**Gait trainer with driven footplates**

**Who needs it**
- Rehabilitation clinics and movement laboratories that retrain walking after a stroke or spinal injury. Today two therapists move the legs by hand and tire in minutes.
- The patient hangs partly in a harness and stands on two driven footplates that walk the feet.

**Patient and gait**
- Patients up to 150 kg, shoes 240 to 290 mm long.
- Steps to 550 mm at 0.8 m/s; foot rise 100 mm; toe 12° up at the front of the step, 25° down at the rear. Each leg is set separately.
- Weight relief from 15 to 50 kg, within 100 N of its setting while the body moves 40 mm up or down.
- If the legs give way, the patient sinks 150 mm at most.
- Hand support for 750 N a side, adjustable by 150 mm in height.

**Getting in and out**
- Lifts a patient from a wheelchair 350 mm ahead of the machine; 0.8 m of lift.
- Footplates at most 350 mm above the floor. Staff step on the base: 1,000 N, no gap over 20 mm.

**Room and supply**
- Parked within 1.1 by 2.3 m, under a 2.85 m ceiling.
- Delivered through a door 1.1 m wide and 2.0 m high, in sections if need be.
- At most 550 kg; two people can roll it aside.
- 230 V single phase, 2 kW.

**Safety**
- IEC 60601-1. Patient and therapist can each stop it.
- A hanging patient can be lowered without mains.

**Making it**
- 40 a year; build cost below €45,000.
- We are a sheet-metal and welding shop. Our mill takes work up to 1 m long, and there is no money for moulds or dies.

---

**Three motions for each foot**

I start with the foot. A step of 0.55 m at 0.8 m/s keeps it down for 0.69 s. If swing takes 40 % of the cycle, the return has 0.46 s, a mean of 1.2 m/s. At 15 m/s² the peak is 1.54 m/s. I allow 60 kg for foot unit, rotor and leg, so the belt must pull 900 N, or about 475 N rms.

One motor with a crank and linkage would be the cheapest drive. It gives one path, though, and the brief wants step, rise and toe angle set separately for each leg. So each foot gets three servo axes.

Stride runs on a carriage with two size 20 rails and an HTD 8M belt. A 1 kW servo gives 3.18 N m; through 7:1 on a 38.2 mm pitch radius that is 583 N, about 560 after losses, with 1,650 N at peak. Speed reaches 1.7 m/s. Travel is 644 mm between buffers, and gait stays 12 clear of each. A runaway carriage brings ½ · 60 · 1.7² = 87 J, and the drive adds 1,650 N · 0.02 m = 33 J. The buffers take 150 J.

For lift I consider a column under the plate. It would drag a column-wide opening through the deck beside the patient's feet. Instead, two 6 mm blades reach forward and up from a shaft behind the plate, through slots 16.5 mm wide. The arm's horizontal reach is greatest at the bottom, 330 mm: 150 kg on one foot gives 1,472 N · 0.33 m = 486 N m. A 7 kN servo cylinder on a lever with an effective 93 mm gives 650 N m. The weight pulls its rod, so the rod works in tension. The 35 mm S355 shaft sees 58 MPa in torsion.

For pitch, two links and two rockers form a parallelogram with the arm, so lifting leaves the toe angle alone. The second cylinder gives 3.15 kN · 42 mm, or about 130 N m. That holds the full 150 kg up to 88 mm from the plate's pivot. Beyond that the patient stands on the drive's peak torque.

**Reaching the wheelchair**

A fixed mast would need a trolley and a boom about 1 m longer to reach 350 mm ahead of the machine. The moment at its root would rise from 1.5 kN · 0.82 m = 1.2 kN m to 2.7 kN m. I let the whole gantry travel: posts, arch, mast and hand supports move 1,100 mm on rails in the base, driven by one ball screw. Each post stands on a 10 mm blade that passes a 17 mm slot in the sill. The blocks sit 300 mm apart. A patient who leans 750 N on one hand support and hangs with the rest puts up to about 4.7 kN on a block of that side, besides the gantry's own weight, against a rating of 17.8 kN.

With the gantry forward, the patient hangs 615 mm ahead of the front feet, a tipping moment of 905 N m. A 400 kg machine balances this if its centre lies 231 mm behind the feet. Drives and electrics sit far behind that, but the gantry's own mass comes forward, and a patient on the hand supports leans further out.

**Relief that follows the body**

A winch that follows the body 40 mm either way twice a cycle would need about 0.44 m/s at the strap. I use a slow self-locking worm winch at 45 mm/s, which also holds without power, and put springs in series. The strap loops under a pulley on a slider that rises 50 mm. Each spring has 5 mm wire on a 39 mm mean diameter and 35 coils: 80,000 · 5⁴ / (8 · 39³ · 35) = 3 N/mm. Two springs through the 2:1 loop feel like 1.5 N/mm at the patient. A linear actuator compresses them by up to 170 mm to set the relief.

The winch gives 90 N m. With the strap wound to a radius of 52 mm that is still 1.73 kN, against 1.47 kN for the patient. Spreader, harness and the friction of six wheels must fit in between, or the winch needs more torque; to be measured.

**A frame longer than the mill**

The base is 1,920 mm long and our mill takes 1 m. Machining outside would cost money on every frame. So the weldment, mostly S235, stays as welded, and all six rails lie in 1 mm beds of filled resin, cast against a master gauge. The screw's supports are placed the same way.

At 40 a year without moulds or dies, most other pieces are laser-cut, and many are bent. Deck, ramp, front sill covers and skirts are steel; housing and mast covers are 1.5 mm aluminium. Carriage plates, cheeks and clevis lugs are 6061, short enough to mill. Trays are stainless 304. The bases of the shoe bindings are 430, because magnets hold them and let go if a foot is caught. Strap rollers are turned acetal, and the two spreader sleeves are printed in ASA. The harness is webbing, sewn round bought buckles.

Servos, cylinders, rails, screw, belts, winch motor, castors and electrics are bought, except for one small board of our own that serves the limit switches and the load pin.

**Stopping, and cables that move**

Toward the rear of the stride the deck rises over the drives, so a low or flat plate could hit it. Switches on lift lever and rocker pass over fixed cams and stop everything first. At 1.65 kN the 60 kg stop from 1 m/s in 18 mm, plus response time. The cams trip at least 40 mm ahead, which leaves 22 ms for that; to be measured.

Stop buttons at the front and rear of the arch, the patient's switch, the key and the guard switches lie in one loop. A battery and a lowering button work past it, and a hand crank fits the winch motor. Energy chains feed the carriages and the gantry; the gantry carries 24 V only. The seven drives share one DC link, so one axis uses what another brakes.

**Building and servicing it**

The frame is welded, drilled and coated. Then come gantry rails and screw, castors, foot rails, belts and the front deck. Each foot unit is built on the bench and bolted to its blocks. Ramp, electrics and covers follow, then the arch on its blades with picked shims, then the mast on eight M12 screws, the hand supports, and last strap and harness. Most covers screw off from outside.

**Check against the brief**

The model still has the buffers; the shock absorbers that I name below are not in it yet.

- Patient of 150 kg: the lift drive holds it at rated force. The pitch drive does so only within 88 mm of the pivot and needs its peak torque beyond. Its rms torque, walking and standing, is to be worked out; above 130 N m it needs a stronger cylinder. The full load path is to be proof-loaded.
- Step: met, 620 mm in gait. Speed: the drive has the force, but 475 N rms of 560 leaves little for a patient who resists; to be tested, and a larger servo fitted if the rms passes 560 N.
- Rise: met, 120 mm. Toe: met, 15° up and 30° down, both with the plate lifted. Each leg has its own axes: met.
- My main trade-off: only about the first 365 mm of stride can run low and level. Behind that the plate must rise and tip. This stays open: I must ask the buyer whether such a gait will do. If not, ramp and housing must start further back.
- Relief: range met, 11 to 63 kg at mid-travel. Steadiness isn't shown yet: 40 mm changes it by 60 N, which leaves 40 N for friction. Friction is to be tested; if it takes more, softer springs are needed.
- Sinking: missed, as the buffers can't take the fall. They meet their stop after 100 mm at most, and their 7 mm of give adds 14. The two buffers take about 35 J at their rated 7 mm, while 150 kg falling the whole 100 mm brings 147 J. Springs, strap and harness must take the rest; to be tested. In the 36 mm that remain they can't do it gently, so shock absorbers for up to 1,472 N · 0.15 m = 221 J must replace the buffers before release. Their stroke and the pull on the patient, with the strap's stretch, are to be worked out, and may cost some of the slider's free travel, though relief over 40 mm either way needs 40 of its 50 mm.
- Hand support: the 35 by 4 tube sees about 150 MPa at 750 N; the arm joint is to be proof-loaded. Height range: met, at least 185 mm along the grip.
- Shoes: met; toe slide and heel strap take up 90 mm, with 313 mm at full length.
- Wheelchair: reach met, 410 mm ahead of the front handles; for stability with the gantry forward, the centre of mass is to be worked out in that position, and tipping then tested with the patient on strap and hand supports. Lift: under 150 kg springs and shock absorbers may take up 150 mm of the hoist's travel. With 920 mm only 770 would be left, less the strap's stretch, and the 0.8 m missed. So the hoist travels 1,020 mm, which leaves 870: met if the strap stretches by less than 70 mm, which is to be tested. The drum's six turns, at a mean radius of 46 mm, hold 1.73 m, so with 1.02 m out two still stay on it.
- Footplate height: met, 314 mm with the plates lowered. Gaps: met, 17 mm in the level deck, in the sills and beside the ramp. There about 30 mm would lie open between tread and sill, so a ledge welded to the sill's inner wall climbs with the ramp. Plates that run low and level clear it by 20 mm. Step load: the sill beam sees about 110 MPa; the other surfaces are to be tested.
- Parked size: met, 980 mm over the handles, about 2.06 m to the bend of the mains lead, 2,575 mm high. Door: met with the mast off, at about 1.25 m high.
- Mass: estimated at 400 kg; even 15 % more stays under 550. To be weighed.
- Rolling: two levers lower the front castors at about 80 N each; to be tried. The rear always stands on its wheels.
- Supply: 230 V met; the 2 kW draw is to be measured.
- IEC 60601-1: to be tested. Stops for patient and therapist, and lowering without mains: provided.
- Cost: not costed; parts and hours must be priced against the €45,000 before release. Resin beds, laser-cut parts and the slow winch serve it.

design.py (build123d, millimetres) builds the pieces and their assembly, and ends with product, the parts list, where each made piece names the folder of its shop programs. Its other words: bodies: what moves as one, the first standing still; joins: how the copies of a body hold; joints: a tree, each at 0 in the pose drawn; stops: copies that meet at the end of a range; loops: pins that close a linkage; couples: gears, screws, belts and cables; springs: their two ends; cables: drawn only; order: each copy with the way it comes from, and how far; show: about six seconds of the product at work; bends: pressed aside as the other moves; carries: the load of its use; yearly: how many are made in a year; spec: the ratings, loads, sizes and flows of such a product; drives: what moves each axis; tools: tool points with their payload. Part 1 of 7:

FILE: design.py
"""Footplate trainer: two driven footplates in a low base, and a travelling gantry with mast, hoist and handrails.

x points to the patient's left, y to the rear, z up; the base's front face is y = 0.
"""

import math
from contextlib import contextmanager

from build123d import *


# ---- Base and its covers
HALF, LENGTH, SKIN = 450, 1920, 1.5
INNER = HALF - SKIN
SKIRT_Z, EDGE_Z, SILL_Z = 17, 266, 290
SILL_IN, SILL_FLAT, BEVEL_X, CAP_Y = 240, 260, 422, 34
SLOT_IN, SLOT_OUT, SKIRT_LIP = 365, 382, 20  # the gantry's slot in each sill, and the lip that stiffens its outer edge
LEDGE_X, LEDGE_Z = 227, 186
RAMP_LEDGE_Z, RAMP_LEDGE_START = 181, 38  # beside the ramp a second ledge climbs from the level one: its height at the kink, and its start along the ramp
DECK_Z, DECK_T, CENTRE_Z, CENTRE_HALF = 198, 2, 195, 27
THRESHOLD_Y, LIP_Z = 30, 166
KINK_Y, RAMP, DECK_END, CENTRE_END = 400, 9, 1000, 970  # the strips rise by RAMP degrees behind the kink
STRIP_HALF, STRIP_BEVEL = 84, 7
RAMP_L = 605
RAMP_SCREWS, RAMP_KNOB = [(-60, 590), (60, 590)], [(0, 555)]
LIP_SCREWS = [(-229, 178), (0, 178), (229, 178)]
PANEL_SCREWS = [(0, 149), (-430, 38), (430, 38), (-391, 233), (391, 233)]
REAR_SCREWS = [(x, z) for x in (-390, 0, 390) for z in (40, 258)]
SKIRT_CORNER_SCREWS, SKIRT_BEAM_SCREWS = [(27, 218), (22, 56)], [(y, 92) for y in (200, 913, 1222, 1300, 1880)]
SKIRT_SEAM, REAR_SKIRT_Y = 1261.5, 1590  # each skirt is two panels that meet beside the post
SILL_SCREW_X, SILL_KNOB_X, SILL_ENDS, SILL_PEG_Y, SILL_WALL_SCREW = 345, 274, (78, 960), 530, (58, 199)
REAR_SILL_X, REAR_SILL_SCREWS = 262, (1020, 1899)
DIVIDER_T, DIVIDER_SCREWS, DIVIDER_GRIP, DIVIDER_BORE = 20, (370, 500), 28, 9
DIVIDER = [(300, CENTRE_Z), (405, 296), (600, 308)]
DIVIDER_END = 700
THRESHOLD_SCREW, CENTRE_SCREW, CENTRE_RAMP_SCREWS = 16, 275, (340, 540)
SIGN_W, SIGN_L, SIGN_T, SIGN_FRONT, SIGN_SIDE = 42, 138, 1, (359, 104), (114, 140)

# ---- Rear housing
HOUSE_HALF, HOUSE_TOP, HOUSE_SEAM = 300, 785, 1572
HOUSE_FRONT = [(997, 296), (1245, 690), (1355, HOUSE_TOP)]
HOUSE_FLANGE, HOUSE_SCREW_X = 36, 278
SLOPE_SCREWS, TOP_SCREWS, LID_SCREWS, BACK_SCREWS, FLANK_SCREW = (120, 395), (1461, 1550), (1600, 1860), (350, 725), (1045, 334)
HOUSE_FEET = (1150, 1460, 1770)
FAN_Z, FAN_HOLES, INLET_AT = 620, [(a, b) for a in (-52.5, 52.5) for b in (-52.5, 52.5)], (0, 440)

# ---- Welded frame
PLATE = 6
BULK_Y, REAR_Y = SKIN + PLATE, LENGTH - SKIN - PLATE
CROSS_W, CROSS_H, CROSS_WALL, CROSS_Z = 60, 30, 2, 48
FRONT_CROSS_Y, CROSS_Y = 235, (450, 800, 1150, 1450, 1730)
BEAM_W, BEAM_H, BEAM_WALL, BEAM_Y = 40, 120, 2.5, 130
BEAM_X, BEAM_Z, BEAM_TOP = INNER - BEAM_W, CROSS_Z + BEAM_H / 2, CROSS_Z + BEAM_H
BEARER_W, BEARER_T, BEARER_Y = 30, 8, (420, 1760)
SHELF_T, SHELF_Z, SHELF_HALF, SHELF_Y = 5, SILL_Z - SKIN, 361, 1018
SILL_BEAM, SILL_BEAM_Y, SILL_BOLT_Y = (25, 60, 2), 40, 55  # under each sill cover and the shelf's edge, between the ways of lift rod and post blade
SILL_BEAM_Z = SHELF_Z - SHELF_T - SILL_BEAM[1]
SPINE_END, SHELF_SCREWS, SHELF_GUSSET_X = 1760, (1030, 1365, 1735), 130
SHELF_GUSSET_Y = REAR_Y + BULK_Y - SILL_ENDS[0]
RIB_T, RIB_STEP = 8, 412
DECK_PAD_W, DECK_PAD_L, DECK_PAD_HOLES = 140, 47, [(-55, 15), (55, 15)]
DECK_PAD_Y = (BULK_Y, RIB_STEP - DECK_PAD_L)
STRIP_SCREWS = [(x, DECK_PAD_Y[1] + y) for x, y in DECK_PAD_HOLES]
RAMP_RIBS, RAMP_RIB_H, BRACKET_T = range(25, 500, 90), 18, 5  # along the ramp: cross ribs carry a step on the strip's edge
RAMP_STRIP_SCREWS = [(x, v) for x, _ in DECK_PAD_HOLES for v in RAMP_RIBS[:2]]
RAMP_SEAT, RAMP_SEAT_T, RAMP_TAIL, RAMP_TAIL_Y, RAMP_TAIL_SCREWS = (12, 37), 10, (70, 30), 1090, (-27, 27)
BACKING_W, BACKING_T, BACKING_END = 16, 8, 1690
SKIRT_RIBS = (290, 530, 760, 1000, 1240, 1283, 1494, 1720, 1895)  # they carry a step on the skirts' ledge, and lie on both sides of the seam
SKIRT_RIB_T, SKIRT_RIB_X, SKIRT_RIB_TAIL, SKIRT_RIB_HOLE, LEDGE_GUSSET_X = 10, 433, 9, 14, 400
PAD_T, PAD_Y, FOOT_H = 12, 165, 14
MOTOR_PLATE_Z, REAR_CASTOR, REAR_WHEEL_D = 86, (330, 1845), 60  # the rear always stands on its two fixed castors

# ---- Profile rail, size 20 (HGR20 with HGH20CA blocks)
RAIL_W, RAIL_H, RAIL_WAIST, RAIL_PITCH, RAIL_SEAT = 20, 17.5, 14.6, 60, 9
BLOCK_H, BLOCK_W, BLOCK_L, BLOCK_GAP = 30, 44, 77.5, 4.6
BLOCK_HOLES = [(a, b) for a in (-18, 18) for b in (-16, 16)]
FOOT_RAIL_X, FOOT_RAIL_Y, FOOT_RAIL_L = (70, 300), 1070, 1160
GANTRY_RAIL_Y, GANTRY_RAIL_L = 920, 1500
BED_T, BED_LIP = 1, 3  # each rail lies keyed in resin, cast on the finished frame against a master gauge that holds a pair of rails parallel and level
RAIL_Z = CROSS_Z + BEARER_T + BED_T

# ---- Stride drive: HTD 8M belt, 30 wide, on pulleys of 30 teeth
STRIDE, TOE_FRONT, GAIT_OFF, TOE_Y = 644, 0, 12, {1: 350, -1: 220}  # from buffer to buffer; gait keeps GAIT_OFF from each, and the lift arm's swing adds 50 to the step
TEETH, BELT_PITCH, BELT_W, BELT_BACK, BELT_LAND = 30, 8, 30, 1.55, 0.69
GROOVE_D, GROOVE_IN = 5.2, 0.9  # grooves 3.5 deep for the HTD 8M tooth of 3.4
PITCH_R = TEETH * BELT_PITCH / (2 * math.pi)
BELT_X, BELT_Z, IDLER_Y, PULLEY_Y = 205, 65, 330, 1810
PULLEY_W, PULLEY_FLANGE, STRIDE_MOTOR_L = 36, 82, 300
SEAT_T, IDLER_FOOT, JACK_Z, T_SLOT = 8, 60, 36, 10  # slot for a DIN 508 T-nut
GEARBOX_HOLES = [(a, b) for a in (-35, 35) for b in (-35, 35)]
LUG_T, LUG_L, LUG_X, BUFFER_D, BUFFER_L, BUFFER_Z = 15, 36, 340, 40, 40, 115  # foot unit, rotor and leg, 60 kg at 1.7 m/s, bring 87 J, and a drive that runs on adds 33: a buffer takes 150 J in 20
SENSOR_X, SENSOR_LEAD, SENSOR_SET, SENSOR_GAP, SENSOR_L = 256, 4, 4, 3, 12  # a limit switch trips beyond the gait's end, SENSOR_LEAD before the buffer; its slot sets it by SENSOR_SET either way

# ---- Foot unit, measured from its lift shaft (y) and from the machine's middle (x)
LANE = 127
SHAFT_Z, SHAFT_D, ARM_REACH, ARM_RISE = 163, 35, 330, 109
PIVOT_FROM_TOE, PIVOT_UNDER_SOLE = 160, 33
LIFT, TOE_UP, TOE_DOWN, RAMP_LIFT = 23, 15, 30, 18  # degrees; at RAMP_LIFT the plate clears the ramp
BLADE_T, BLADE_IN, ARM_T, ARM_IN = 5, 85.5, 6, 91.5  # the two planes of blades in each slot, from the lane's middle
ROCKER_R, ROCKER_ANGLE, ROCKER_T, ROCKER_IN = 70, 55, 12, 10.5
CRANK = (-ROCKER_R * math.cos(math.radians(ROCKER_ANGLE)), -ROCKER_R * math.sin(math.radians(ROCKER_ANGLE)))
LEVER_X, LEVER_R, LEVER_T = 290, 95, 12
BASE_Z, BASE_T, BASE_Y = RAIL_Z + BLOCK_H, 10, (-42, 550)
BASE_TOP = BASE_Z + BASE_T
BLOCK_Y = (65, 430)
INNER_CHEEK, INNER_CHEEK_END, INNER_CHEEK_SCREWS = (9, 24), 470, (-30, 40, 200, 440)
OUTER_CHEEK, OUTER_CHEEK_SCREWS, PLATE_NOSE = (335, 355), (-28, 40, 200, 370, 530), 24
ANCHOR_Y, ANCHOR_Z, EYE_W, CLEVIS_T, CLEVIS_SCREWS = 500, 150, 30, 12, (-10, 34)
CLEVIS_IN, CLEVIS_DOWEL = EYE_W / 2 + 0.2, 12
PIN_D, PIN_L = 20, 55
SLEEVE_PITCH, SLEEVE_PLAY = (ARM_IN - ROCKER_IN - ROCKER_T) / 2, 0.2
HUB_D, HUB_L, HUB_PIN = 50, SLEEVE_PITCH, 20
CLAMP_Y, CLAMP_L, CLAMP_SIDES, CLAMP_H, CLAMP_PLATE_T = 250, 80, (-30, 20), 35, 12  # sides and slot are measured from the belt's pitch line
CLAMP_X, CLAMP_SLOT, CLAMP_DEEP = BELT_X + PITCH_R, (-13, BELT_BACK + 0.05), CLAMP_H + BELT_Z + BELT_W / 2 + 0.5 - BASE_Z
CLAMP_SCREWS, CLAMP_SET, CLAMP_PINS, CLAMP_PIN_IN = [(11, -25), (11, 25)], (-28, 28), (-16, 16), 6  # two pins take the belt's pull from the toothed plate; the slot is too narrow for the teeth to ride out
SHOULDER_D, SHOULDER_L, BUSH_D, WASHER_T = 12, 6.1, 14, 2
LIFT_CASE, PITCH_CASE = (80, 64, 28, 415), (60, 50, 20, 400)  # servo cylinders: motor, barrel, rod, length of the case
SHAFT_Y = {s: y + PIVOT_FROM_TOE + ARM_REACH for s, y in TOE_Y.items()}
SHAFT_FRONT = TOE_FRONT + PIVOT_FROM_TOE + ARM_REACH
LUG_Y = [SHAFT_FRONT + BASE_Y[0] - BUFFER_L, SHAFT_FRONT + STRIDE + BASE_Y[1] + BUFFER_L]
SENSOR_Y = [SHAFT_FRONT + PLATE_NOSE + SENSOR_LEAD, SHAFT_FRONT + STRIDE + BASE_Y[1] - SENSOR_LEAD]
STROKES, PATIENT_KG = {"lift": (-45, 5), "pitch": (-40, 35)}, 150
LIFT_PIN, PITCH_PIN = (0, SHAFT_Z + LEVER_R), (CRANK[0], SHAFT_Z + CRANK[1])

# ---- Crash guard. Lift lever and rocker each carry a switch that passes over a fixed cam. If the plate runs rearward too low for the ramp, or too flat for the housing,
# the cam covers the switch and stops all drives, 40 or more before they would meet. Rearward the carriage runs at walking speed, 1 m/s at most, and stops in 30.
LIFT_GUARD, PITCH_GUARD = [(370, 0), (365, 6), (450, 9), (545, 12), (600, 14)], [(470, 10), (560, 17), (600, 23), (620, 25)]  # the toe's place, and the least angle there
LIFT_FINGER, PITCH_FINGER, FINGER_T, CAM_T = (113, 243), (100, 276), 4, 3  # radius and angle of the switch's face about the lift shaft
FLAT_W, FLAT_T, FLAT_ENDS, FLAT_HOLES, FLAT_SINK = 20, 8, (-24, 8), [(-18, -6.5), (-18, 6.5)], 2  # flat inductive switch, measured from the middle of its face
LIFT_SWITCH_X, PITCH_SWITCH_X = LEVER_X - LEVER_T / 2 - FINGER_T, LANE + ROCKER_IN + FINGER_T
LIFT_CAM_X, PITCH_CAM_X = LIFT_SWITCH_X - FLAT_T - SENSOR_GAP - CAM_T / 2, PITCH_SWITCH_X + FLAT_T + SENSOR_GAP + CAM_T / 2
FOOT_BOX_AT, FOOT_BOX_HOLES, FOOT_BOX_SOCKETS = (236, 85), [(0, -22), (0, 22)], (-10, 0, 10)

# ---- Footplate, measured from its pivot
TRAY_HALF, TRAY_L, TRAY_H, TRAY_T = 102, 430, 35, 3
GUARD_T, GUARD_SEAM = 2, -38
TOE_GUARD_SCREWS, HEEL_GUARD_SCREWS, PEG_AT = [(-140, 12), (-60, 12)], [(40, 12), (240, 12)], (-50, 49)
TOE_SCREWS = [(x, -PIVOT_FROM_TOE, 13) for x in (-65, 65)]
HOUSING_T, HOUSING_SCREWS, PIVOT_TUBE = 12, [(-26, -10), (26, -10)], (20, 2)
BINDING_HALF, BINDING_L, BINDING_IN, BINDING_Y, BINDING_LIP = 60, 320, 17, 4 - PIVOT_FROM_TOE, 15  # what follows is measured from the binding's front edge
SLIDE_HALF, SLIDE_L, SLIDE_TRAVEL, TOE_BOLT_Y, TOE_BOLT_NECK = BINDING_HALF - TRAY_T - 0.3, 100, 45, 30, 5
MAGNET_Y, MAGNET_D, MAGNET_H, BRIDGE = (140, 262), 32, 15.5, (46, 30)  # two magnets hold the binding on two domed heads: it breaks away at 400 N of pull, 550 N of shear or 50 to 80 N m of pitch
DOME_Y, DOME_SEAT, RELEASE_Y = (108, 302), (7, 11), 200  # a switch under the tray stops all drives as the binding leaves
WEB_T, PAD_FELT, RIVET_HOLE = 2, 5, 4.1
FOOT_STRAPS = {"Toe": (60, 50, 69, 20, SLIDE_HALF), "Instep": (178, 38, 96, 40, BINDING_HALF)}  # place, width, height, corner radius and half the width over its wings; each opens at a lap across the whole instep
FASTENER_T, STRAP_RIVET_Z, HEEL_CLAMP, HEEL_Z, HEEL_R = 3, 27, (255, 38), (14, 86), 25
STRIP_T, STRIP_RIVETS = 2, (-10, 10)  # a riveted strip clamps each end of webbing to the base

# ---- Castor levers at the front corners
FRONT_LEVER, SIDE_LEVER, STOP_PIN = (392, 168), (45, 102), (310, 140)
LEVER_D, LEVER_HUB_D, LEVER_HUB_L, HUB_GAP, GRIP_OUT, GRIP_L, GRIP_SEAT = 20, 32, 36, 2, 20, 135, 121
BOSS_D, BOSS_L, THROW, LEVER_RANGE = 70, 50, 4, (-60, 277.6)  # 1900 N on the crank ask 9 N m, or 80 N on the grip
BOSS_SCREWS, CRANK_HEAD, SHAFT_TIP = [(a, b) for a in (-20, 20) for b in (-20, 20)], (27, 14), 11
FLAP_PIVOT, FLAP_Y, FLAP_W, FLAP_T, FLAP_Z, FLAP_PIN_D = (160, 84), 75, 79, 8, 63.5, 16  # the flap as lowered: it lies level, with the castor upright
FLAP_PIN_L = 80  # the ISO 7379 shoulder leaves the welded eyes their end play
CASTOR_X, FLAP_LINK_Z, FLAP_LINK_Y = 385, 86, BULK_Y + BOSS_L + CRANK_HEAD[1]
FLAP_PARKED = math.degrees(2 * THROW / (FRONT_LEVER[0] - FLAP_PIVOT[0]))
CASTOR_AXLE = (-23, -45)
CASTOR_HOLES = [(a, b) for a in (-24, 24) for b in (-24, 24)]
TONGUE_T, TONGUE_R, TONGUE_SLOT_R = 8, SIDE_LEVER[1] - FLAP_Z - FLAP_T - 0.3, 20

# ---- Gantry
TRAVEL = 1100
GANTRY_Y, GANTRY_HALF, WALL = 1470, 210, 3
POST_Z, POST_CHAMFER, POST_TOP = 294, 385, 890
SLED_T, SLED_HALF, SLED_Z, SLED_BLOCKS = 10, 195, (80, 420), (-150, 150)
SLED_X, SHIM_T = BEAM_X - BED_T - BLOCK_H - SLED_T, 1  # shims are picked to the arch as welded
POST_IN, SHIM_Y, SHIM_Z = SLED_X - SHIM_T - WALL, (-170, 0, 170), (315, 400)
SLED_SCREWS = [(y, z) for y in SHIM_Y for z in SHIM_Z]
COVER_BAR_W, COVER_BAR_HOLES, POST_BARS_Z = 16, (-145, 145), (405, 615, 833)
POST_COVER_SCREWS = [(y, z) for y in COVER_BAR_HOLES for z in POST_BARS_Z]
FLANK_Y, FLANK_Z, POST_SCREWS = 27, (854, 905), [(y, z) for y in (-190, 190) for z in (862, 880)]  # screw heads on both sides of the seam between post cover and arch, and inside the post
SHOULDER_Z, ROOF_HALF, ROOF_Z, SOFFIT_HALF, SOFFIT_DROP = 950, 275, 1125, 256, 115
SOFFIT_Z = ROOF_Z - WALL - SOFFIT_DROP - SKIN
SOFFIT_BAR_X = 245
SOFFIT_SCREWS = [(s * SOFFIT_BAR_X, y) for s in (1, -1) for y in COVER_BAR_HOLES]
ARCH_STRAP, BUTTON_AT, LEAD_AT = (125, 168), (385, 953), (-420, 915)
PANEL_ALONG, PANEL_Y, PANEL_PLUG, VESA = 135, 30, 60, 75  # VESA 75 touch panel on the left shoulder
SCREW_X, SCREW_Z, SCREW_D, LEAD, NUT_Y, NUT_D = 411, 214, 20, 5, 1400, 36
NUT_BLOCK_T, NUT_BLOCK_H, NUT_BLOCK_Z, NUT_BLOCK_OUT = 30, 80, 182, 23  # a shim is picked to the gap between block and blade
UPRIGHT_T, UPRIGHT_X, UPRIGHT_TOP, GANTRY_BUFFER_L, GANTRY_BUFFER_Z = 10, (381, 445), 263, 20, 254
UPRIGHT_GUSSET_T, UPRIGHT_GUSSET_L, UPRIGHT_GUSSET_H, UPRIGHT_GUSSET_NOSE = 5, 80, 90, 8
REAR_UPRIGHT_Y = NUT_Y + NUT_BLOCK_T / 2 + GANTRY_BUFFER_L
FRONT_UPRIGHT_Y = NUT_Y - NUT_BLOCK_T / 2 - TRAVEL - GANTRY_BUFFER_L
SCREW_Y = (FRONT_UPRIGHT_Y - BED_T, REAR_UPRIGHT_Y + BED_T)  # the supports' inner faces
MOTOR_UPRIGHT_Y = SCREW_Y[1] + 85
SUPPORT_L, SUPPORT_RING, SCREW_FLOAT = 25, 22, 3
SUPPORT_SIDE, SUPPORT_PILOT, SUPPORT_ROOM, SCREW_GATE = 48, 36, 2, 21  # the rails' master gauge also places the supports: it guides their drill after welding, and their resin beds are cast against it
SUPPORT_HOLES = [(a, b) for a in (-18, 18) for b in (-18, 18)]
SERVO_HOLES = [(a, b) for a in (-24.75, 24.75) for b in (-24.75, 24.75)]  # 60 mm servo flange, holes on a circle of 70
NUT_HOLES = [(a, b) for a in (-16.6, 16.6) for b in (-16.6, 16.6)]
NUT_BLOCK_SCREWS, COUPLING_SCREWS = (189, 252), (7, 35)

# ---- Mast and hoist
MAST_HALF, FLANGE_T, FLANGE_HALF = 75, 8, 125
MAST_Z = ROOF_Z + FLANGE_T
MAST_FRONT = [(1260, MAST_Z), (1260, 2180), (700, 2452)]
MAST_BACK = [(1635, MAST_Z), (1560, 2360), (615, 2575), (615, 2493)]
MAST_BOLTS = [(x, y) for x in (-102, 102) for y in (-182, -142, 142, 182)]
TIES = [(0, 30), (0, 730), (0, 1180), (1, 200), (1, 820)]  # stretch of the back and distance along it
TIE_W, TIE_T = 20, 8
ROLLERS = [(1498, 1970), (1500, 2234), (1183, 2382), (856, 2445), (676, 2520)]
ROLLER_D, ROLLER_RIM, STRAP_W, AXLE_D, CAP_D, CAP_T = 50, 56, 45, 15, 34, 5
GUARD_D = 8  # a bar that keeps the strap in the last roller
DOOR_Y, DOOR_Z, DOOR_KEY, DOOR_SCREWS = (1355, 1555), (1190, 1850), (1425, 1515), [(1455, 1202), (1455, 1838)]
DRUM_Y, DRUM_Z, DRUM_D, DRUM_RIM, DRUM_HALF, DRUM_BORE, DRUM_PIN_R = 1480, 1075, 80, 110, 30, 25, 32
POCKET_L, POCKET_W, POCKET_FLOOR, POCKET_R, STRAP_PIN_L = 47, 18, 24, 3, 70  # the strap's loop lies under the drum's face
KEY_W, KEY_DEEP = 8, 3.3  # DIN 6885 keyway in the drum
DRUM_SPACER = (DRUM_BORE + 0.1, 28, 4)  # bore, outside, length: it bears on the inner ring only, and is faced to the plates as welded
WINCH_X, WINCH_T, WINCH_SCREWS = 38, 8, [(-62, 32), (62, 32), (-62, -15)]
WORM_AT, TAIL_Y, TAIL_HEX = (52, -22), 194, 8  # the hoist motor's tail ends in a hexagon behind a hole in the rear arch plate
CRANK_AT, CRANK_SHANK, CRANK_CLIPS, CLIP_RISE, CLIP_SCREW = (10, 1080), 10, (45, 125), 12, 15  # its hand crank hangs beside that hole
HOIST_UP, HOIST_DOWN, HOIST_FEED = 260, 760, math.pi * (DRUM_D + WEB_T) / 360

# ---- Weight support in the mast. The strap loops under a sprung pulley that rises 50 at most: the patient bobs 50 either way. In a fall he sinks up to 100 onto the fall buffers, which can't take it: shock absorbers must replace them before release.
ROD_X, ROD_Y, ROD_D = 49, 1340, 20
SLIDER_Z, SLIDER_H, DANCER_Y, DANCER_Z, DANCER_D, DANCER_TRAVEL = 1250, 20, 1328, 1195, 89, 50  # the pulley hangs ahead of the rods, so that the leaning strap pulls through the bushes
FORK_IN, FORK_T, FORK_HALF, PIN_FLAT, WHEEL_BEARING = 27, 8, 17, 7, "6202"
SPRING_D, SPRING_WIRE, SPRING_COILS, SPRING_FREE, SPRING_L = 44, 5, 35, 490, 480
SPRING_SEAT, PRELOAD_T, PRELOAD_TRAVEL = SLIDER_Z + SLIDER_H, 12, 170
PRELOAD_Z = SPRING_SEAT + SPRING_L
STOP_TUBE, GUIDE_TUBE, GUIDE_L, FALL_BUFFER = (25, 2), (30, 4.5), SPRING_L + PRELOAD_T + 4, (21, 40, 25)  # tubes: diameter and wall; buffer: bore, outside, height
YOKE_T, YOKE_END, YOKE_Z = 8, 1385, SPRING_SEAT + GUIDE_L + FALL_BUFFER[2] + DANCER_TRAVEL
ACTUATOR_HOLES, ACTUATOR_ROD, EYE_AT = [(a, b) for a in (-20, 20) for b in (-34, 34)], 20, (-58, 1385)  # EYE_AT: the distance sensor looks up at the slider, beside strap and springs

# ---- Handrail arms
ARM_X, ARM_W, ARM_Z, ARM_H, ARM_WALL, ARM_Y = 400, 80, 1102, 120, 3, (690, 1013)
ARM_PIVOT, ARM_PIN_D, ARM_SWING, ARM_OVER = (1056, 1120), 30, 15, 0.3  # the stops lie ARM_OVER degrees past the end notches
ARM_PLATE_T, BRACKET_Z, INDEX_HOLE = 8, (925, 1040), 8.6
ARM_PLATE_X, STUB_T = ARM_X - ARM_W / 2 - ARM_PLATE_T, 10
STUB_X = ARM_PLATE_X - 1 - STUB_T
STRUT, STRUT_Z, STRUT_PAST, WEB_GATE = (40, 60, 3), 1001, 35, (-20, 85)  # a box section behind each bracket takes the handrail's side load
STRUT_X, STRUT_RUN = STUB_X - STRUT[0] / 2, (ARM_PIVOT[0] - GANTRY_Y + GANTRY_HALF, ARM_PIVOT[1] - STRUT_Z)
STRUT_L, STRUT_ANGLE = round(math.hypot(*STRUT_RUN)) + STRUT_PAST, math.degrees(math.atan2(STRUT_RUN[1], -STRUT_RUN[0]))
PLUNGER_AT, GUIDE_AT, SWITCH_AT, PLUNGER_BOSS_L = (985, 1185), (950, 1113), (1022, 1212), 18
PLUNGER_L, PLUNGER_TRAVEL, ARM_LUG_AT, HAND_SWITCH_Y = 26, 8, (859, 1075), 586
BLOCK_FACE, BLOCK_PEAK, BLOCK_FLAT, BLOCK_SPIGOT, BLOCK_LOCK = 13, 12, 44, 45, 16
BLOCK_H_ALL, BLOCK_CORNER, BLOCK_FIT, BLOCK_STEP = ARM_H + 4, 5, 2 * ARM_WALL + 0.4, 6
RAIL_D, RAIL_WALL, HANDRAIL_Z, HANDRAIL_RUN, HANDRAIL_BEND, HANDRAIL_R, HANDRAIL_GRIP = 35, 4, 1122, 299, 60, 105, 295
CATCH_THREAD, CATCH_L, CATCH_PIN, CATCH_TRAVEL, HANDRAIL_HOLE = 20, 60, 12, 13, 12.2  # with its catch pulled a handrail turns up or out to let the patient in
RAIL_END, BUNG_L, BUNG_OUT = BLOCK_SPIGOT - BLOCK_STEP - 0.1, 45, BLOCK_STEP + 0.3  # how deep the tube lies in the arm, and the bung behind it

# ---- Spreader and harness
BAR_Y, BAR_Z, BAR_HALF, BAR_W, BAR_WAIST, BAR_H, BAR_SINK, BAR_RECESS = 650, 2105, 280, 40, 60, 30, 10, 28  # the bar widens to BAR_WAIST in its middle
SLEEVE_X, SLEEVE_W, SLEEVE_H, SLEEVE_R = (172, 298), 50, 42, 12
KEEPER_X, KEEPER_L, KEEPER_LIFT = 210, (6, 34), WEB_T + 0.5  # a slack strap is pushed edgewise under the keeper, and comes out the same way
HANG_X, HANG_W, STRAP_TOP = 240, 45, 2475
EYE_T, EYE_HALF, EYE_FLOOR, EYE_PIN_D, EYE_PIN_Z, STRAP_END = 15, 34, 16, 10, 25, 44  # heights over the bar; the loop turns round a round pin, and laps the strap on both faces
VEST_HALF, VEST_Y, VEST_DEEP, VEST_Z, VEST_T, VEST_R = 165, 620, 110, (1130, 1386), 5, 27
BINDING_TAPE, WAIST_W, BUCKLE_X, BELT_ANCHOR_X, BELT_RISE = (12, 1), 48, -62, -42, (-92, -80)
BELTS = {"Chest": (1332, 15, 12, 375, 3.1), "Waist": (1264, -6, 0, 480, 2), "Hip": (1196, 46, 0, 334, 2)}  # height; and where the free end folds down, its lean, length and bend radius
BELTS_FOOT = BELTS["Hip"][0] - WAIST_W / 2
BUCKLE_BAR, BUCKLE_IN, BUCKLE_JAW, BITE, SEWN_LAP = 6, 26, -16.5, 0.3, 72  # every lap is box-stitched over 1.5 widths
LOOP_R = BUCKLE_BAR / 2 + WEB_T
ADJUSTER_ALONG, ADJUSTER_L, RISER_TAIL = 180, 13, 150
LEG_X, LEG_W, LEG_BUCKLE_Z, LEG_BUCKLE_L, LEG_TAIL, THIGH_Z, CROTCH_Z = 118, 38, 1122, 44, 60, 1090, 905

# ---- Electrics on the shelf
DRIVE_X, DRIVE_Y, DRIVE_H, DRIVE_HOLES = [-216 + 72 * k for k in range(7)], 1635, 160, [(0, -68), (0, 68)]
HAT_Y, HAT_L, HAT_SCREWS = 1445, 520, (-240, -80, 80, 240)  # top-hat rail 35 x 7.5, EN 60715
PSU_AT, PSU_HOLES = (-135, 1270), [(a, b) for a in (-75, 75) for b in (-69, 69)]
BATTERY_AT, BATTERY_HOLES = (130, 1290), [(-84, 0), (84, 0)]
FILTER_AT, RESISTOR_AT, FILTER_HOLES, TAB_T = (-65, 1825), (65, 1825), [(0, -58), (0, 58)], 2
BOARD_AT, BOARD_SIZE, BOARD_HOLES, BOARD_LIFT = (125, 1170), (110, 70), [(a, b) for a in (-50, 50) for b in (-30, 30)], 10
BOARD_PLUGS, LOAD_PLUG = [(x, 25) for x in (-30, -7, 6, 19, 32)], (-20, -25)  # controller, then four limit switches
ON_SHELF = [*[("Servo drive", (x, DRIVE_Y), DRIVE_HOLES) for x in DRIVE_X], ("Power supply", PSU_AT, PSU_HOLES), ("Battery", BATTERY_AT, BATTERY_HOLES), ("Mains filter", FILTER_AT, FILTER_HOLES), ("Braking resistor", RESISTOR_AT, FILTER_HOLES)]
ON_RAIL = [("Breaker", -240, 36), ("Contactor", -198, 45), ("Contactor", -152, 45), ("Safety relay", -106, 45), ("Controller", -27, 110), ("Hoist driver", 65, 70), ("Lowering relay", 113, 22.5), ("Battery relay", 137, 22.5),
           ("Terminal row", 193, 84), ("Fuse module", 248, 22.5)]  # middle and width
MODULE_H = {"Breaker": 75, "Contactor": 90, "Safety relay": 95, "Controller": 100, "Hoist driver": 70, "Lowering relay": 80, "Battery relay": 80, "Terminal row": 55, "Fuse module": 90}
INLET_SIZE, INLET_SCREWS, SOCKET, SOCKET_BLADES, EARTH_AT = (35, 62), (-24, 24), (-14.5, 14.5, -27, -5), [(-6.5, -20), (6.5, -20), (0, -12)], (0, 1870)  # IEC 60320 C20 inlet
BOX_SOCKETS = [(y, z) for y in range(-42, 43, 14) for z in (16, 33)]  # of the junction box in the arch
FRONT_EARTH_Y, SIDE_EARTH, LID_EARTH, FRAME_EARTH = 1500, (1760, 600), (170, 600), (-143, 1865)  # each cover has a stud for its earth wire, the frame a screw
GROMMETS, GROMMET_D = [(-LANE, 1520), (LANE, 1520), (-LANE, 1750), (LANE, 1750)], 40

# ---- Energy chains: width, height and bend radius
FOOT_CHAIN, GANTRY_CHAIN = (41, 35, 75), (35, 18, 42)  # 7.5 diameters for the stride's cables; about 5 for the gantry's, which moves a few times an hour
CHAIN_END_L, CHAIN_END_T, CHAIN_SCREWS = 40, 3, (-10, 10)
FOOT_CHAIN_X, CARRIAGE_CHAIN_Y, SHELF_CHAIN_Y, FOOT_CHAIN_RUN = 190, 525, 1345, 335  # RUN: the length of both straight runs together
GANTRY_CHAIN_X, BLADE_CHAIN_Y, TROUGH_CHAIN_Y, GANTRY_CHAIN_RUN = 404, -120, 830, 590
TROUGH_T, TROUGH_Y, CABLE_GATE = 2, (175, 860), (60, 97)
CHAIN_ARM_Z = BEAM_TOP + TROUGH_T + 2 * GANTRY_CHAIN[2]
CHAIN_ARM_SCREWS = [(BLADE_CHAIN_Y + y, CHAIN_ARM_Z - 22) for y in CHAIN_SCREWS]

# ---- Threads and screw heads (ISO 261, 273, 4762, 7380)
PITCH = {3: 0.5, 4: 0.7, 5: 0.8, 6: 1, 8: 1.25, 10: 1.5, 12: 1.75, 16: 1.5, 20: 2.5, 22: 1.5}
CLEAR = {3: 3.4, 4: 4.5, 5: 5.5, 6: 6.6, 8: 9, 10: 11, 12: 13.5}
CAP_HEAD = {3: (5.5, 2.5), 4: (7, 3), 5: (8.5, 4), 6: (10, 5), 8: (13, 6), 10: (16, 8), 12: (18, 10)}
BUTTON_HEAD = {3: (5.7, 1.65, 2), 4: (7.6, 2.2, 2.5), 5: (9.5, 2.75, 3), 6: (10.5, 3.3, 4), 8: (14, 4.4, 5)}
CLINCH = {5: (6.4, 8.7, 2)}  # hole, body and height of a clinch nut
LEAD_IN = 0.5
CLINCH_HOLE, RIVET_NUT, SUNK_M6 = CLINCH[5][0], (7, 8), (CLEAR[6], 13.44)  # holes and their countersinks
BEARINGS = {"6002": (15, 32, 9, 20.4), "6004": (20, 42, 12, 27), "6202": (15, 35, 11, 21.4), "6204": (20, 47, 14, 28.6), "6205": (25, 52, 15, 33.6), "6805": (25, 37, 7, 28.8)}  # bore, outside, width, over the inner ring
SEAT_TIGHT, ACETAL_TIGHT, JOURNAL_TIGHT = 0.02, 0.08, 0.01  # seats N7, journals k5

X, Y, Z = Vector(1, 0, 0), Vector(0, 1, 0), Vector(0, 0, 1)
LOW = (Align.CENTER, Align.CENTER, Align.MIN)
SIDES, NUMBER = {1: "left", -1: "right"}, {1: 1, -1: 2}


# ================================================================ Features

def polar(radius, degrees, about=(0, 0)):
    return about[0] + radius * math.cos(math.radians(degrees)), about[1] + radius * math.sin(math.radians(degrees))


def turned_about(point, centre, degrees):
    u, v = point[0] - centre[0], point[1] - centre[1]
    return polar(math.hypot(u, v), math.degrees(math.atan2(v, u)) + degrees, centre)


def both(points):
    """An outline from its half on the +x side."""
    return points + [(-u, v) for u, v in reversed(points) if u]


def inset(points, depth):
    """The open line that runs at this distance to the left of the given one."""
    corners = [Vector(p) for p in points]
    lefts = [Z.cross(b - a).normalized() for a, b in zip(corners, corners[1:])]
    moved = [p + (m + n) * (depth / (1 + m.dot(n))) for p, m, n in zip(corners, lefts[:1] + lefts, lefts + lefts[-1:])]
    return [(p.X, p.Y) for p in moved]


def outline(points, radius=0, mode=Mode.ADD):
    """A polygon in the open sketch, with rounded corners."""
    face = Face(Wire.make_polygon(points))
    add(face.fillet_2d(radius, face.vertices()) if radius else face, mode=mode)


def rectangle(u0, u1, v0, v1, radius=0, mode=Mode.ADD):
    outline([(u0, v0), (u1, v0), (u1, v1), (u0, v1)], radius, mode)


def window(u0, u1, v0, v1, radius=0):
    rectangle(u0, u1, v0, v1, radius, Mode.SUBTRACT)


def holes(points, diameter):
    with Locations(*points):
        Circle(diameter / 2, mode=Mode.SUBTRACT)


def link(a, ra, b, rb, mode=Mode.ADD):
    """Two round ends and the tangents between them, in the open sketch."""
    way, lean = math.degrees(math.atan2(b[1] - a[1], b[0] - a[0])), math.degrees(math.acos((ra - rb) / math.dist(a, b)))
    a1, b1, b2, a2 = polar(ra, way + lean, a), polar(rb, way + lean, b), polar(rb, way - lean, b), polar(ra, way - lean, a)
    add(Face(Wire([Edge.make_line(a1, b1), Edge.make_three_point_arc(b1, polar(rb, way, b), b2), Edge.make_line(b2, a2), Edge.make_three_point_arc(a2, polar(ra, way + 180, a), a1)])), mode=mode)


def arc_slot(centre, start, degrees, width):
    SlotArc(Edge.make_three_point_arc(start, turned_about(start, centre, degrees / 2), turned_about(start, centre, degrees)), width, mode=Mode.SUBTRACT)


def folded(points, thickness, radius=None):
    """The section of a folded sheet in the open sketch: points are the corners of one face, the sheet lies to their left, radius is inside the bends."""
    corners = [Vector(p) for p in points]
    ways = [(b - a).normalized() for a, b in zip(corners, corners[1:])]
    radii = radius if isinstance(radius, list) else [radius or thickness] * len(ways)
    edges, ends = [], []
    for off in (0, thickness):
        last = first = corners[0] + Z.cross(ways[0]) * off
        for corner, u, v, r in zip(corners[1:], ways, ways[1:], radii):
            turn = 1 if u.cross(v).Z > 0 else -1
            drawn = r + thickness * (turn > 0)
            centre = corner - u * (drawn * math.tan(math.radians(u.get_angle(v)) / 2)) + Z.cross(u) * (turn * drawn)
            a, m, b = (centre - Z.cross(w).normalized() * (turn * (drawn - turn * off)) for w in (u, u + v, v))
            edges += [Edge.make_line(last, a)] if (a - last).length > 1e-6 else []
            edges.append(Edge.make_three_point_arc(a, m, b))
            last = b
        ends.append((first, corners[-1] + Z.cross(ways[-1]) * off))
        edges.append(Edge.make_line(last, ends[-1][1]))
    add(Face(Wire(edges + [Edge.make_line(a, b) for a, b in zip(*ends)])))


def flange(a, b, inward, up, height, thickness):
    """A square edge flange along the outer corner a to b, with a relief at each end."""
    a, b, reach = Vector(a), Vector(b), 2.5 * thickness
    plane = Plane(a, x_dir=inward, z_dir=inward.cross(up))
    along = (b - a).normalized()
    with BuildSketch(Plane(a - along * 1.5 * thickness, x_dir=inward, z_dir=plane.z_dir)) as relief:
        rectangle(-1, reach, 0, thickness)
    extrude(relief.sketch, amount=(b - a).length + 3 * thickness, dir=along, mode=Mode.SUBTRACT)
    with BuildSketch(plane) as section:
        folded([(0, height), (0, 0), (reach + 1, 0)], thickness)
    extrude(section.sketch, amount=(b - a).length, dir=along)


def block(x0, x1, y0, y1, z0, z1, mode=Mode.ADD):
    add(Solid.make_box(x1 - x0, y1 - y0, z1 - z0, Plane((x0, y0, z0))), mode=mode)


def rod(start, along, diameter, length, mode=Mode.ADD):
    add(Solid.make_cylinder(diameter / 2, length, Plane(start, z_dir=along)), mode=mode)


def drill(points, along, diameter, depth):
    add([Solid.make_cylinder(diameter / 2, depth, Plane(p, z_dir=along)) for p in points], mode=Mode.SUBTRACT)


def countersink(points, along, diameter, mouth, depth):
    drill(points, along, diameter, depth)
    add([Solid.make_cone(mouth / 2, diameter / 2, (mouth - diameter) / 2, Plane(p, z_dir=along)) for p in points], mode=Mode.SUBTRACT)


def bore_seat(point, along, diameter, depth):
    """A bored seat with a lead-in at its mouth."""
    countersink([point], along, diameter, diameter + 2 * LEAD_IN, depth)


def blind(points, along, diameter, depth):
    """Holes that end in the drill's point."""
    drill(points, along, diameter, depth)
    add([Solid.make_cone(diameter / 2, 0, 0.3 * diameter, Plane(Vector(p) + along * depth, z_dir=along)) for p in points], mode=Mode.SUBTRACT)


def tap(points, along, size, depth):
    """Blind threads, with the core hole three pitches deeper and the drill's point."""
    drill(points, along, size, depth)
    blind(points, along, round(size - PITCH[size] + 0.01, 1), depth + 3 * PITCH[size])


def spun(profile, mode=Mode.ADD):
    """A body of revolution about z from its (radius, z) corners."""
    add(Solid.revolve(Face(Wire.make_polygon([(r, 0, z) for r, z in profile])), 360, Axis.Z), mode=mode)


def stepped(steps, bore=0, lead=LEAD_IN):
    """The profile of a shaft from (diameter, length) steps up from z = 0, with a lead-in at each end."""
    profile, z = [], 0
    for diameter, length in steps:
        profile += [(diameter / 2, z), (diameter / 2, z + length)]
        z += length
    first, last = profile[0][0], profile[-1][0]
    return [(bore / 2, 0), (first - lead, 0), (first, lead), *profile[1:-1], (last, z - lead), (last - lead, z), (bore / 2, z)]


def turned_sleeve(diameter, length, bore):
    """A turned sleeve along z with a lead-in at both mouths."""
    spun(stepped([(diameter, length)], bore + 2 * LEAD_IN) + [(bore / 2, length - LEAD_IN), (bore / 2, LEAD_IN)])


def bearing_seat(code, tight=SEAT_TIGHT):
    """Diameter and depth of a bearing's seat."""
    return round(BEARINGS[code][1] - tight, 2), BEARINGS[code][2]


def box_tube(width, height, wall):
    RectangleRounded(width, height, 2 * wall)
    RectangleRounded(width - 2 * wall, height - 2 * wall, wall, mode=Mode.SUBTRACT)


def side_at(x):
    return Plane.YZ.offset(x)


def front_at(y):
    return Plane.XZ.offset(-y)


def ramp_z(y, level):
    return level + (y - KINK_Y) * math.tan(math.radians(RAMP))


def rail_holes(length):
    count = int((length - 14) // RAIL_PITCH) + 1
    return [(k - (count - 1) / 2) * RAIL_PITCH for k in range(count)]


def along_line(points, stretch, distance):
    """A point on a line of (y, z) corners, and the direction square to it, to its right."""
    (y0, z0), (y1, z1) = points[stretch:stretch + 2]
    way = Vector(0, y1 - y0, z1 - z0).normalized()
    return Vector(0, y0, z0) + way * distance, way.cross(X)


# ================================================================ Welded frame

def make_main_beam():
    with BuildPart() as beam:
        with BuildSketch(front_at(BEAM_Y)):
            box_tube(BEAM_W, BEAM_H, BEAM_WALL)
        extrude(amount=REAR_Y - BEAM_Y, dir=Y)
        drill([(-BEAM_W / 2, GANTRY_RAIL_Y + y, 0) for y in rail_holes(GANTRY_RAIL_L)], X, CLEAR[5], BEAM_WALL)
        countersink([(BEAM_W / 2, y, way * (z - BEAM_Z)) for y, z in SKIRT_BEAM_SCREWS for way in (1, -1)], -X, *RIVET_NUT, BEAM_WALL)  # two rows: it serves both sides
        drill([(0, PAD_Y, -BEAM_H / 2)], Z, 12, BEAM_H)  # room for the foot to wind up
        drill([(SKIRT_RIB_X - BEAM_X - BEAM_W / 2, y, -BEAM_H / 2) for y in SKIRT_RIBS], Z, SKIRT_RIB_HOLE, BEAM_H)
    return beam.part


def make_backing_bar():
    """Lies inside the beam and gives the gantry rail's screws their thread."""
    with BuildPart() as bar:
        with BuildSketch(Plane.YZ):
            rectangle(BEAM_Y, BACKING_END, -BACKING_W / 2, BACKING_W / 2)
            holes([(GANTRY_RAIL_Y + y, 0) for y in rail_holes(GANTRY_RAIL_L)], 5)
        extrude(amount=BACKING_T / 2, both=True)
    return bar.part


def make_skirt_rib():
    """Arches over chain and ball nut to the slot's edge. It sits on the main beam's corner; its tail passes through the beam and is welded to both walls."""
    inside = inset([(HALF, BEAM_TOP + 15), (HALF, EDGE_Z), (BEVEL_X, SILL_Z), (SLOT_OUT + 2 * SKIN + 0.5, SILL_Z)], SKIN)
    (_, knee), tail, foot, corner = inside[0], SKIRT_RIB_TAIL / 2, SKIRT_RIB_X - 6, 2 * BEAM_WALL
    with BuildPart() as rib:
        with BuildSketch(Plane.XZ):
            folded(inside, SKIRT_RIB_T, 3)
            outline([(foot, BEAM_TOP), (INNER, BEAM_TOP), (INNER, knee), (INNER - SKIRT_RIB_T, knee), (foot, BEAM_TOP + 4)])
            rectangle(INNER - corner, INNER, BEAM_TOP - 2, BEAM_TOP)
            holes([(INNER - corner, BEAM_TOP - corner)], 2 * corner)
            rectangle(SKIRT_RIB_X - tail, SKIRT_RIB_X + tail, CROSS_Z + 1, BEAM_TOP)
        extrude(amount=SKIRT_RIB_T / 2, both=True)
    return rib.part


def make_cross_tube():
    with BuildPart() as tube:
        with BuildSketch(Plane.YZ):
            box_tube(CROSS_W, CROSS_H, CROSS_WALL)
        extrude(amount=INNER, both=True)
    return tube.part


def make_front_cross_tube():
    with BuildPart() as tube:
        add(make_cross_tube())
        drill([(s * BELT_X, -CROSS_W / 2, JACK_Z - CROSS_Z + CROSS_H / 2) for s in SIDES], Y, CLEAR[8], CROSS_W)
    return tube.part


def make_rail_bearer():
    with BuildPart() as bearer:
        with BuildSketch():
            rectangle(-BEARER_W / 2, BEARER_W / 2, *BEARER_Y)
            holes([(0, FOOT_RAIL_Y + y) for y in rail_holes(FOOT_RAIL_L)], 5)
        extrude(amount=BEARER_T)
    return bearer.part


def make_front_bulkhead():
    with BuildPart() as plate:
        with BuildSketch(Plane.XZ):
            outline(both([(INNER, 24), (INNER, 255), (SILL_IN + 5, 255), (SILL_IN + 5, DECK_Z - 2 * DECK_T - 1)]), 2)
            for s in SIDES:
                for x0, x1 in ((20, LANE - 20), (FLAP_PIVOT[0] + 25, STOP_PIN[0] - 25)):
                    window(*sorted((s * x0, s * x1)), 46, 160, 10)
                window(*sorted((s * (STOP_PIN[0] - 5), s * (BEAM_X + 5))), 46, 115, 10)
                holes([(s * FRONT_LEVER[0], FRONT_LEVER[1])], 34)
                holes([(s * FLAP_PIVOT[0], FLAP_PIVOT[1])], FLAP_PIN_D + 0.1)
                holes([(s * STOP_PIN[0], STOP_PIN[1])], 8)
            holes(LIP_SCREWS + PANEL_SCREWS, 5)
        extrude(amount=PLATE, dir=Y)
        countersink([(s * FRONT_LEVER[0] + a, 0, FRONT_LEVER[1] + b) for s in SIDES for a, b in BOSS_SCREWS], Y, *SUNK_M6, PLATE)
    return plate.part


def make_rear_bulkhead():
    top, ledge = SHELF_Z - SHELF_T, SILL_Z - SKIRT_LIP - 2
    with BuildPart() as plate:
        with BuildSketch(Plane.XZ):
            outline(both([(INNER, 24), (INNER, EDGE_Z - 6), (INNER - 10, ledge), (SHELF_HALF, ledge), (SHELF_HALF, top)]), 2)
            for x0, x1 in ((20 - SILL_SCREW_X, -SHELF_GUSSET_X - 15), (15 - SHELF_GUSSET_X, SHELF_GUSSET_X - 15), (SHELF_GUSSET_X + 15, SILL_SCREW_X - 20)):
                window(x0, x1, 112, 245, 15)
            for s in SIDES:
                window(s * BELT_X - 60, s * BELT_X + 60, 0, MOTOR_PLATE_Z - 6, 10)  # a key reaches the stride pulley through this
                window(*sorted((s * 20, s * (BELT_X - 80))), 40, MOTOR_PLATE_Z - 10, 10)
                window(*sorted((s * (SILL_SCREW_X + 17), s * (BEAM_X - 10))), 112, 240, 10)
            holes(REAR_SCREWS, 5)
        extrude(amount=PLATE, dir=Y)
    return plate.part


def centre_ramp(level):
    """The plane of the ramp that starts from this level at the kink."""
    return Plane((0, KINK_Y, level), x_dir=X, z_dir=Z.rotate(Axis.X, RAMP))


def make_spine():
    level, top = CENTRE_Z - DECK_T, SHELF_Z - SHELF_T
    crest = KINK_Y + (top - level) / math.tan(math.radians(RAMP))
    slope = centre_ramp(level)
    with BuildPart() as spine:
        with BuildSketch(side_at(-PLATE / 2)):
            outline([(BULK_Y, CROSS_Z), (SPINE_END, CROSS_Z), (SPINE_END, top), (crest, top), (KINK_Y, level), (THRESHOLD_Y - 2, level), (THRESHOLD_Y - 2, DECK_Z - DECK_T), (BULK_Y, DECK_Z - DECK_T)])
            window(0, BULK_Y + 4, 140, 186)
            for y0, y1 in ((30, 215), (245, 435)):
                window(y0, y1, CROSS_Z + 18, level - 28, 12)
            for y0, y1 in ((465, 785), (815, 970)):
                outline([(y0, CROSS_Z + 18), (y1, CROSS_Z + 18), (y1, ramp_z(y1, level) - 30), (y0, ramp_z(y0, level) - 30)], 12, Mode.SUBTRACT)
            for y0, y1 in ((995, 1135), (1165, 1435), (1465, 1735)):
                window(y0, y1, CROSS_Z + 18, top - 28, 12)
        extrude(amount=PLATE)
        tap([(0, y, level) for y in (CENTRE_SCREW, DIVIDER_SCREWS[0])], -Z, 4, 14)
        tap([(0, THRESHOLD_SCREW, DECK_Z - DECK_T)], -Z, 4, 10)
        tap([slope.from_local_coords((0, v)) for v in CENTRE_RAMP_SCREWS], -slope.z_dir, 4, 10)
        tap([(0, y, top) for y in SHELF_SCREWS], -Z, 4, 10)
        tap([slope.from_local_coords((0, DIVIDER_SCREWS[1] - KINK_Y))], -slope.z_dir, 4, 14)
    return spine.part


def on_slope(along, below):
    """(y, z) of a place under the ramp strips."""
    place = centre_ramp(DECK_Z - DECK_T).from_local_coords((0, along, -below))
    return place.Y, place.Z

def make_deck_rib():
    top, leg, (start, end) = DECK_Z - DECK_T, FRONT_CROSS_Y, (on_slope(v, RAMP_RIB_H + RAMP_SEAT_T) for v in RAMP_SEAT)
    with BuildPart() as rib:
        with BuildSketch(Plane.YZ):
            outline([(BULK_Y, 160), (leg - 45, 160), (leg - 20, CROSS_Z), (leg + 20, CROSS_Z), (leg + 45, 135), (end[0], 140), end, start, (RIB_STEP, start[1]), (RIB_STEP, top), (BULK_Y, top)])
            for y in DECK_PAD_Y:
                window(y, y + DECK_PAD_L, top - RIB_T, top)
        extrude(amount=RIB_T / 2, both=True)
    return rib.part


def make_deck_pad():
    """Lies across a deck rib, so that a strip bears a step on its edge."""
    with BuildPart() as pad:
        with BuildSketch():
            rectangle(-DECK_PAD_W / 2, DECK_PAD_W / 2, 0, DECK_PAD_L, 4)
            holes(DECK_PAD_HOLES, 4)
        extrude(amount=-RIB_T)
    return pad.part


def make_ramp_seat():
    """Lies across a deck rib's nose, so that the ramp beam can't tip."""
    with BuildPart() as seat:
        with BuildSketch():
            rectangle(-DECK_PAD_W / 2, DECK_PAD_W / 2, *RAMP_SEAT, 4)
        extrude(amount=-RAMP_SEAT_T)
    return seat.part


def make_ramp_beam():
    """Carries a ramp strip from its seat to the shelf, over the lift shaft's way; its ribs are halved into it."""
    level, top, (nose, heel), end = DECK_Z - DECK_T, SHELF_Z - SHELF_T, RAMP_SEAT, RAMP_TAIL_Y + RAMP_TAIL[1] / 2
    with BuildPart() as beam:
        with BuildSketch(Plane.YZ):
            outline([on_slope(nose + 1, RAMP_RIB_H), on_slope(heel, RAMP_RIB_H), (520, 186), (930, 240), (end, 250), (end, top), (SHELF_Y, top), (SHELF_Y - 12, 272), (935, 272), (935, ramp_z(935, level)), on_slope(nose + 1, 0)])
            for v in RAMP_RIBS:
                outline([on_slope(v + way * (RIB_T / 2 + 0.1), below) for way, below in ((-1, -1), (1, -1), (1, RAMP_RIB_H / 2), (-1, RAMP_RIB_H / 2))], mode=Mode.SUBTRACT)
            window(end - RAMP_TAIL[1], end, top - RIB_T, top)
        extrude(amount=RIB_T / 2, both=True)
    return beam.part


def make_ramp_rib():
    with BuildPart() as rib:
        with BuildSketch(Plane.XZ):
            rectangle(-DECK_PAD_W / 2, DECK_PAD_W / 2, -RAMP_RIB_H, 0, 2)
            window(-RIB_T / 2 - 0.1, RIB_T / 2 + 0.1, -RAMP_RIB_H, -RAMP_RIB_H / 2)
        extrude(amount=RIB_T / 2, both=True)
        tap([(x, 0, 0) for x, _ in DECK_PAD_HOLES], -Z, 4, 10)
    return rib.part


def make_ramp_tail():
    """Holds the ramp beam's rear end square under the shelf."""
    with BuildPart() as tail:
        with BuildSketch():
            RectangleRounded(*RAMP_TAIL, 4)
            holes([(x, 0) for x in RAMP_TAIL_SCREWS], 5)
        extrude(amount=-RIB_T)
    return tail.part


def make_corner_plate():
    with BuildPart() as plate:
        with BuildSketch(Plane.YZ):
            outline([(BULK_Y, 40), (BEAM_Y, CROSS_Z), (BEAM_Y, BEAM_TOP), (45, 240), (BULK_Y, 240)])
            holes([SIDE_LEVER], LEVER_D)
            holes([polar(TONGUE_SLOT_R, 180, SIDE_LEVER)], 6)
            holes(SKIRT_CORNER_SCREWS, 5)
        extrude(amount=PLATE)
    return plate.part


def make_sill_gusset():
    y = SILL_ENDS[0]
    with BuildPart() as gusset:
        with BuildSketch(side_at(-5)):
            outline([(BULK_Y, 210), (y + 14, 262), (y + 14, SHELF_Z), (CAP_Y + 10, SHELF_Z), (BULK_Y, 254)])
        extrude(amount=10)
        tap([(0, y, SHELF_Z)], -Z, 5, 12)
    return gusset.part


def make_sill_lug():
    y, z = SILL_WALL_SCREW
    with BuildPart() as lug:
        with BuildSketch(Plane.YZ):
            rectangle(BULK_Y, y + 9, z - 9, z + 6)  # low, so that the sill cover passes over it before its ledge meets a footplate
            holes([SILL_WALL_SCREW], 5)
        extrude(amount=PLATE / 2, both=True)
    return lug.part


def make_sill_bracket():
    with BuildPart() as bracket:
        with BuildSketch(Plane.YZ):
            outline([(BULK_Y, SILL_BEAM_Z - 70), (SILL_BOLT_Y + 15, SILL_BEAM_Z - 20), (SILL_BOLT_Y + 15, SILL_BEAM_Z), (BULK_Y, SILL_BEAM_Z)])
        extrude(amount=PAD_T / 2, both=True)
        tap([(0, SILL_BOLT_Y, SILL_BEAM_Z)], -Z, 6, 12)
    return bracket.part


def make_sill_beam():
    _, height, wall = SILL_BEAM
    with BuildPart() as beam:
        with BuildSketch(front_at(SILL_BEAM_Y)):
            box_tube(*SILL_BEAM)
        extrude(amount=LENGTH - 2 * SILL_BEAM_Y, dir=Y)
        drill([(0, y, -height / 2) for y in (SILL_BOLT_Y, LENGTH - SILL_BOLT_Y)], Z, CLEAR[6], wall)
        drill([(0, y, height / 2) for y in (SILL_BOLT_Y, LENGTH - SILL_BOLT_Y)], -Z, 12, wall)
        drill([(0, y, height / 2) for y in (*SILL_ENDS, REAR_SILL_SCREWS[0])], -Z, CLEAR[5], wall)  # room for the tips of the covers' screws
    return beam.part


def make_sill_strip():
    """Makes up the shelf's thickness on the beam, under the sill cover."""
    with BuildPart() as strip:
        with BuildSketch():
            rectangle(-8, 8, SILL_ENDS[0] - 10, SILL_ENDS[1] - 22)
            holes([(0, SILL_ENDS[0])], 5)
            holes([(0, SILL_PEG_Y)], 9)
        extrude(amount=SHELF_T)
    return strip.part


def make_motor_plate():
    with BuildPart() as plate:
        with BuildSketch():
            rectangle(-BEAM_X, BEAM_X, SPINE_END, REAR_Y)
            window(-130, 130, SPINE_END + 25, REAR_Y - 25, 15)
            for s in SIDES:
                holes([(s * BELT_X, PULLEY_Y)], 60.2)
                holes([(s * BELT_X + a, PULLEY_Y + b) for a, b in GEARBOX_HOLES], CLEAR[6])
            holes([FRAME_EARTH], 5)
        extrude(amount=PLATE)
    return plate.part


def make_idler_seat():
    with BuildPart() as seat:
        with BuildSketch():
            rectangle(-35, 35, FRONT_CROSS_Y + CROSS_W / 2, CROSS_Y[0] - CROSS_W / 2)
            window(-T_SLOT / 2, T_SLOT / 2, IDLER_Y - 21, IDLER_Y + 21, 2)
        extrude(amount=SEAT_T)
    return seat.part


def make_buffer_lug():
    """Its tail reaches to the front cross tube, so that the two tubes take the blow's moment between them."""
    seat, tail, heel, top = LUG_Y[0], FRONT_CROSS_Y - CROSS_W / 2, CROSS_Y[0] + CROSS_W / 2, BUFFER_Z + BUFFER_D / 2
    with BuildPart() as lug:
        with BuildSketch(Plane.YZ):
            outline([(tail, CROSS_Z), (heel, CROSS_Z), (heel, CROSS_Z + 12), (seat, CROSS_Z + 26), (seat, top), (seat - 22, top), (seat - LUG_L - 8, CROSS_Z + 38), (tail, CROSS_Z + 12)])
        extrude(amount=LUG_T / 2, both=True)
        tap([(0, seat, BUFFER_Z)], -Y, 8, 13)
    return lug.part


def make_rear_buffer_lug():
    """Stands on the last cross tube and leans on the motor plate's edge."""
    seat, top = LUG_Y[1], BUFFER_Z + BUFFER_D / 2
    with BuildPart() as lug:
        with BuildSketch(Plane.YZ):
            outline([(seat, CROSS_Z), (SPINE_END, CROSS_Z), (SPINE_END, MOTOR_PLATE_Z + 2 * PLATE), (seat + 22, top), (seat, top)])
        extrude(amount=LUG_T / 2, both=True)
        tap([(0, seat, BUFFER_Z)], Y, 8, 13)
    return lug.part


def make_switch_lug():
    """Reaches in from under the outer rail bearer."""
    with BuildPart() as lug:
        with BuildSketch():
            rectangle(-11, FOOT_RAIL_X[1] + BEARER_W / 2 - SENSOR_X, -15, 15, 2)
            SlotCenterToCenter(2 * SENSOR_SET, 8.4, rotation=90, mode=Mode.SUBTRACT)
        extrude(amount=-PLATE)
    return lug.part


def guard_cam(limits, finger, way, end):
    """Its upper edge is the way of the switch's middle along the limits."""
    edge = [polar(finger[0], finger[1] + way * angle, (toe + PIVOT_FROM_TOE + ARM_REACH, SHAFT_Z)) for toe, angle in limits]
    with BuildPart() as cam:
        with BuildSketch(Plane.YZ):
            outline([(edge[0][0], CROSS_Z), *edge, (end, edge[-1][1]), (end, CROSS_Z)])
        extrude(amount=CAM_T / 2, both=True)
    return cam.part


def make_lift_cam():
    return guard_cam(LIFT_GUARD, LIFT_FINGER, -1, CROSS_Y[2])


def make_pitch_cam():
    return guard_cam(PITCH_GUARD, PITCH_FINGER, 1, CROSS_Y[2] + CROSS_W)


def make_foot_pad():
    with BuildPart() as pad:
        with BuildSketch():
            RectangleRounded(30, 50, 4)
            holes([(0, 0)], 10)
        extrude(amount=PAD_T)
    return pad.part


def make_castor_pad():
    with BuildPart() as pad:
        with BuildSketch():
            RectangleRounded(68, 68, 6)
            holes([(0, 0)], 30)
            holes(CASTOR_HOLES, 6)
        extrude(amount=PAD_T)
    return pad.part


def upright():
    rectangle(UPRIGHT_X[0] - SCREW_X, UPRIGHT_X[1] - SCREW_X, BEAM_TOP - SCREW_Z, UPRIGHT_TOP - SCREW_Z)


def make_screw_upright():
    with BuildPart() as plate:
        with BuildSketch(Plane.XZ):
            upright()
            holes([(0, 0)], SUPPORT_PILOT + 2 * SUPPORT_ROOM)
            window(-SUPPORT_SIDE, 0, -SCREW_GATE / 2, SCREW_GATE / 2)
            holes(SUPPORT_HOLES, 5)
            holes([(0, GANTRY_BUFFER_Z - SCREW_Z)], 6)
        extrude(amount=UPRIGHT_T / 2, both=True)
    return plate.part
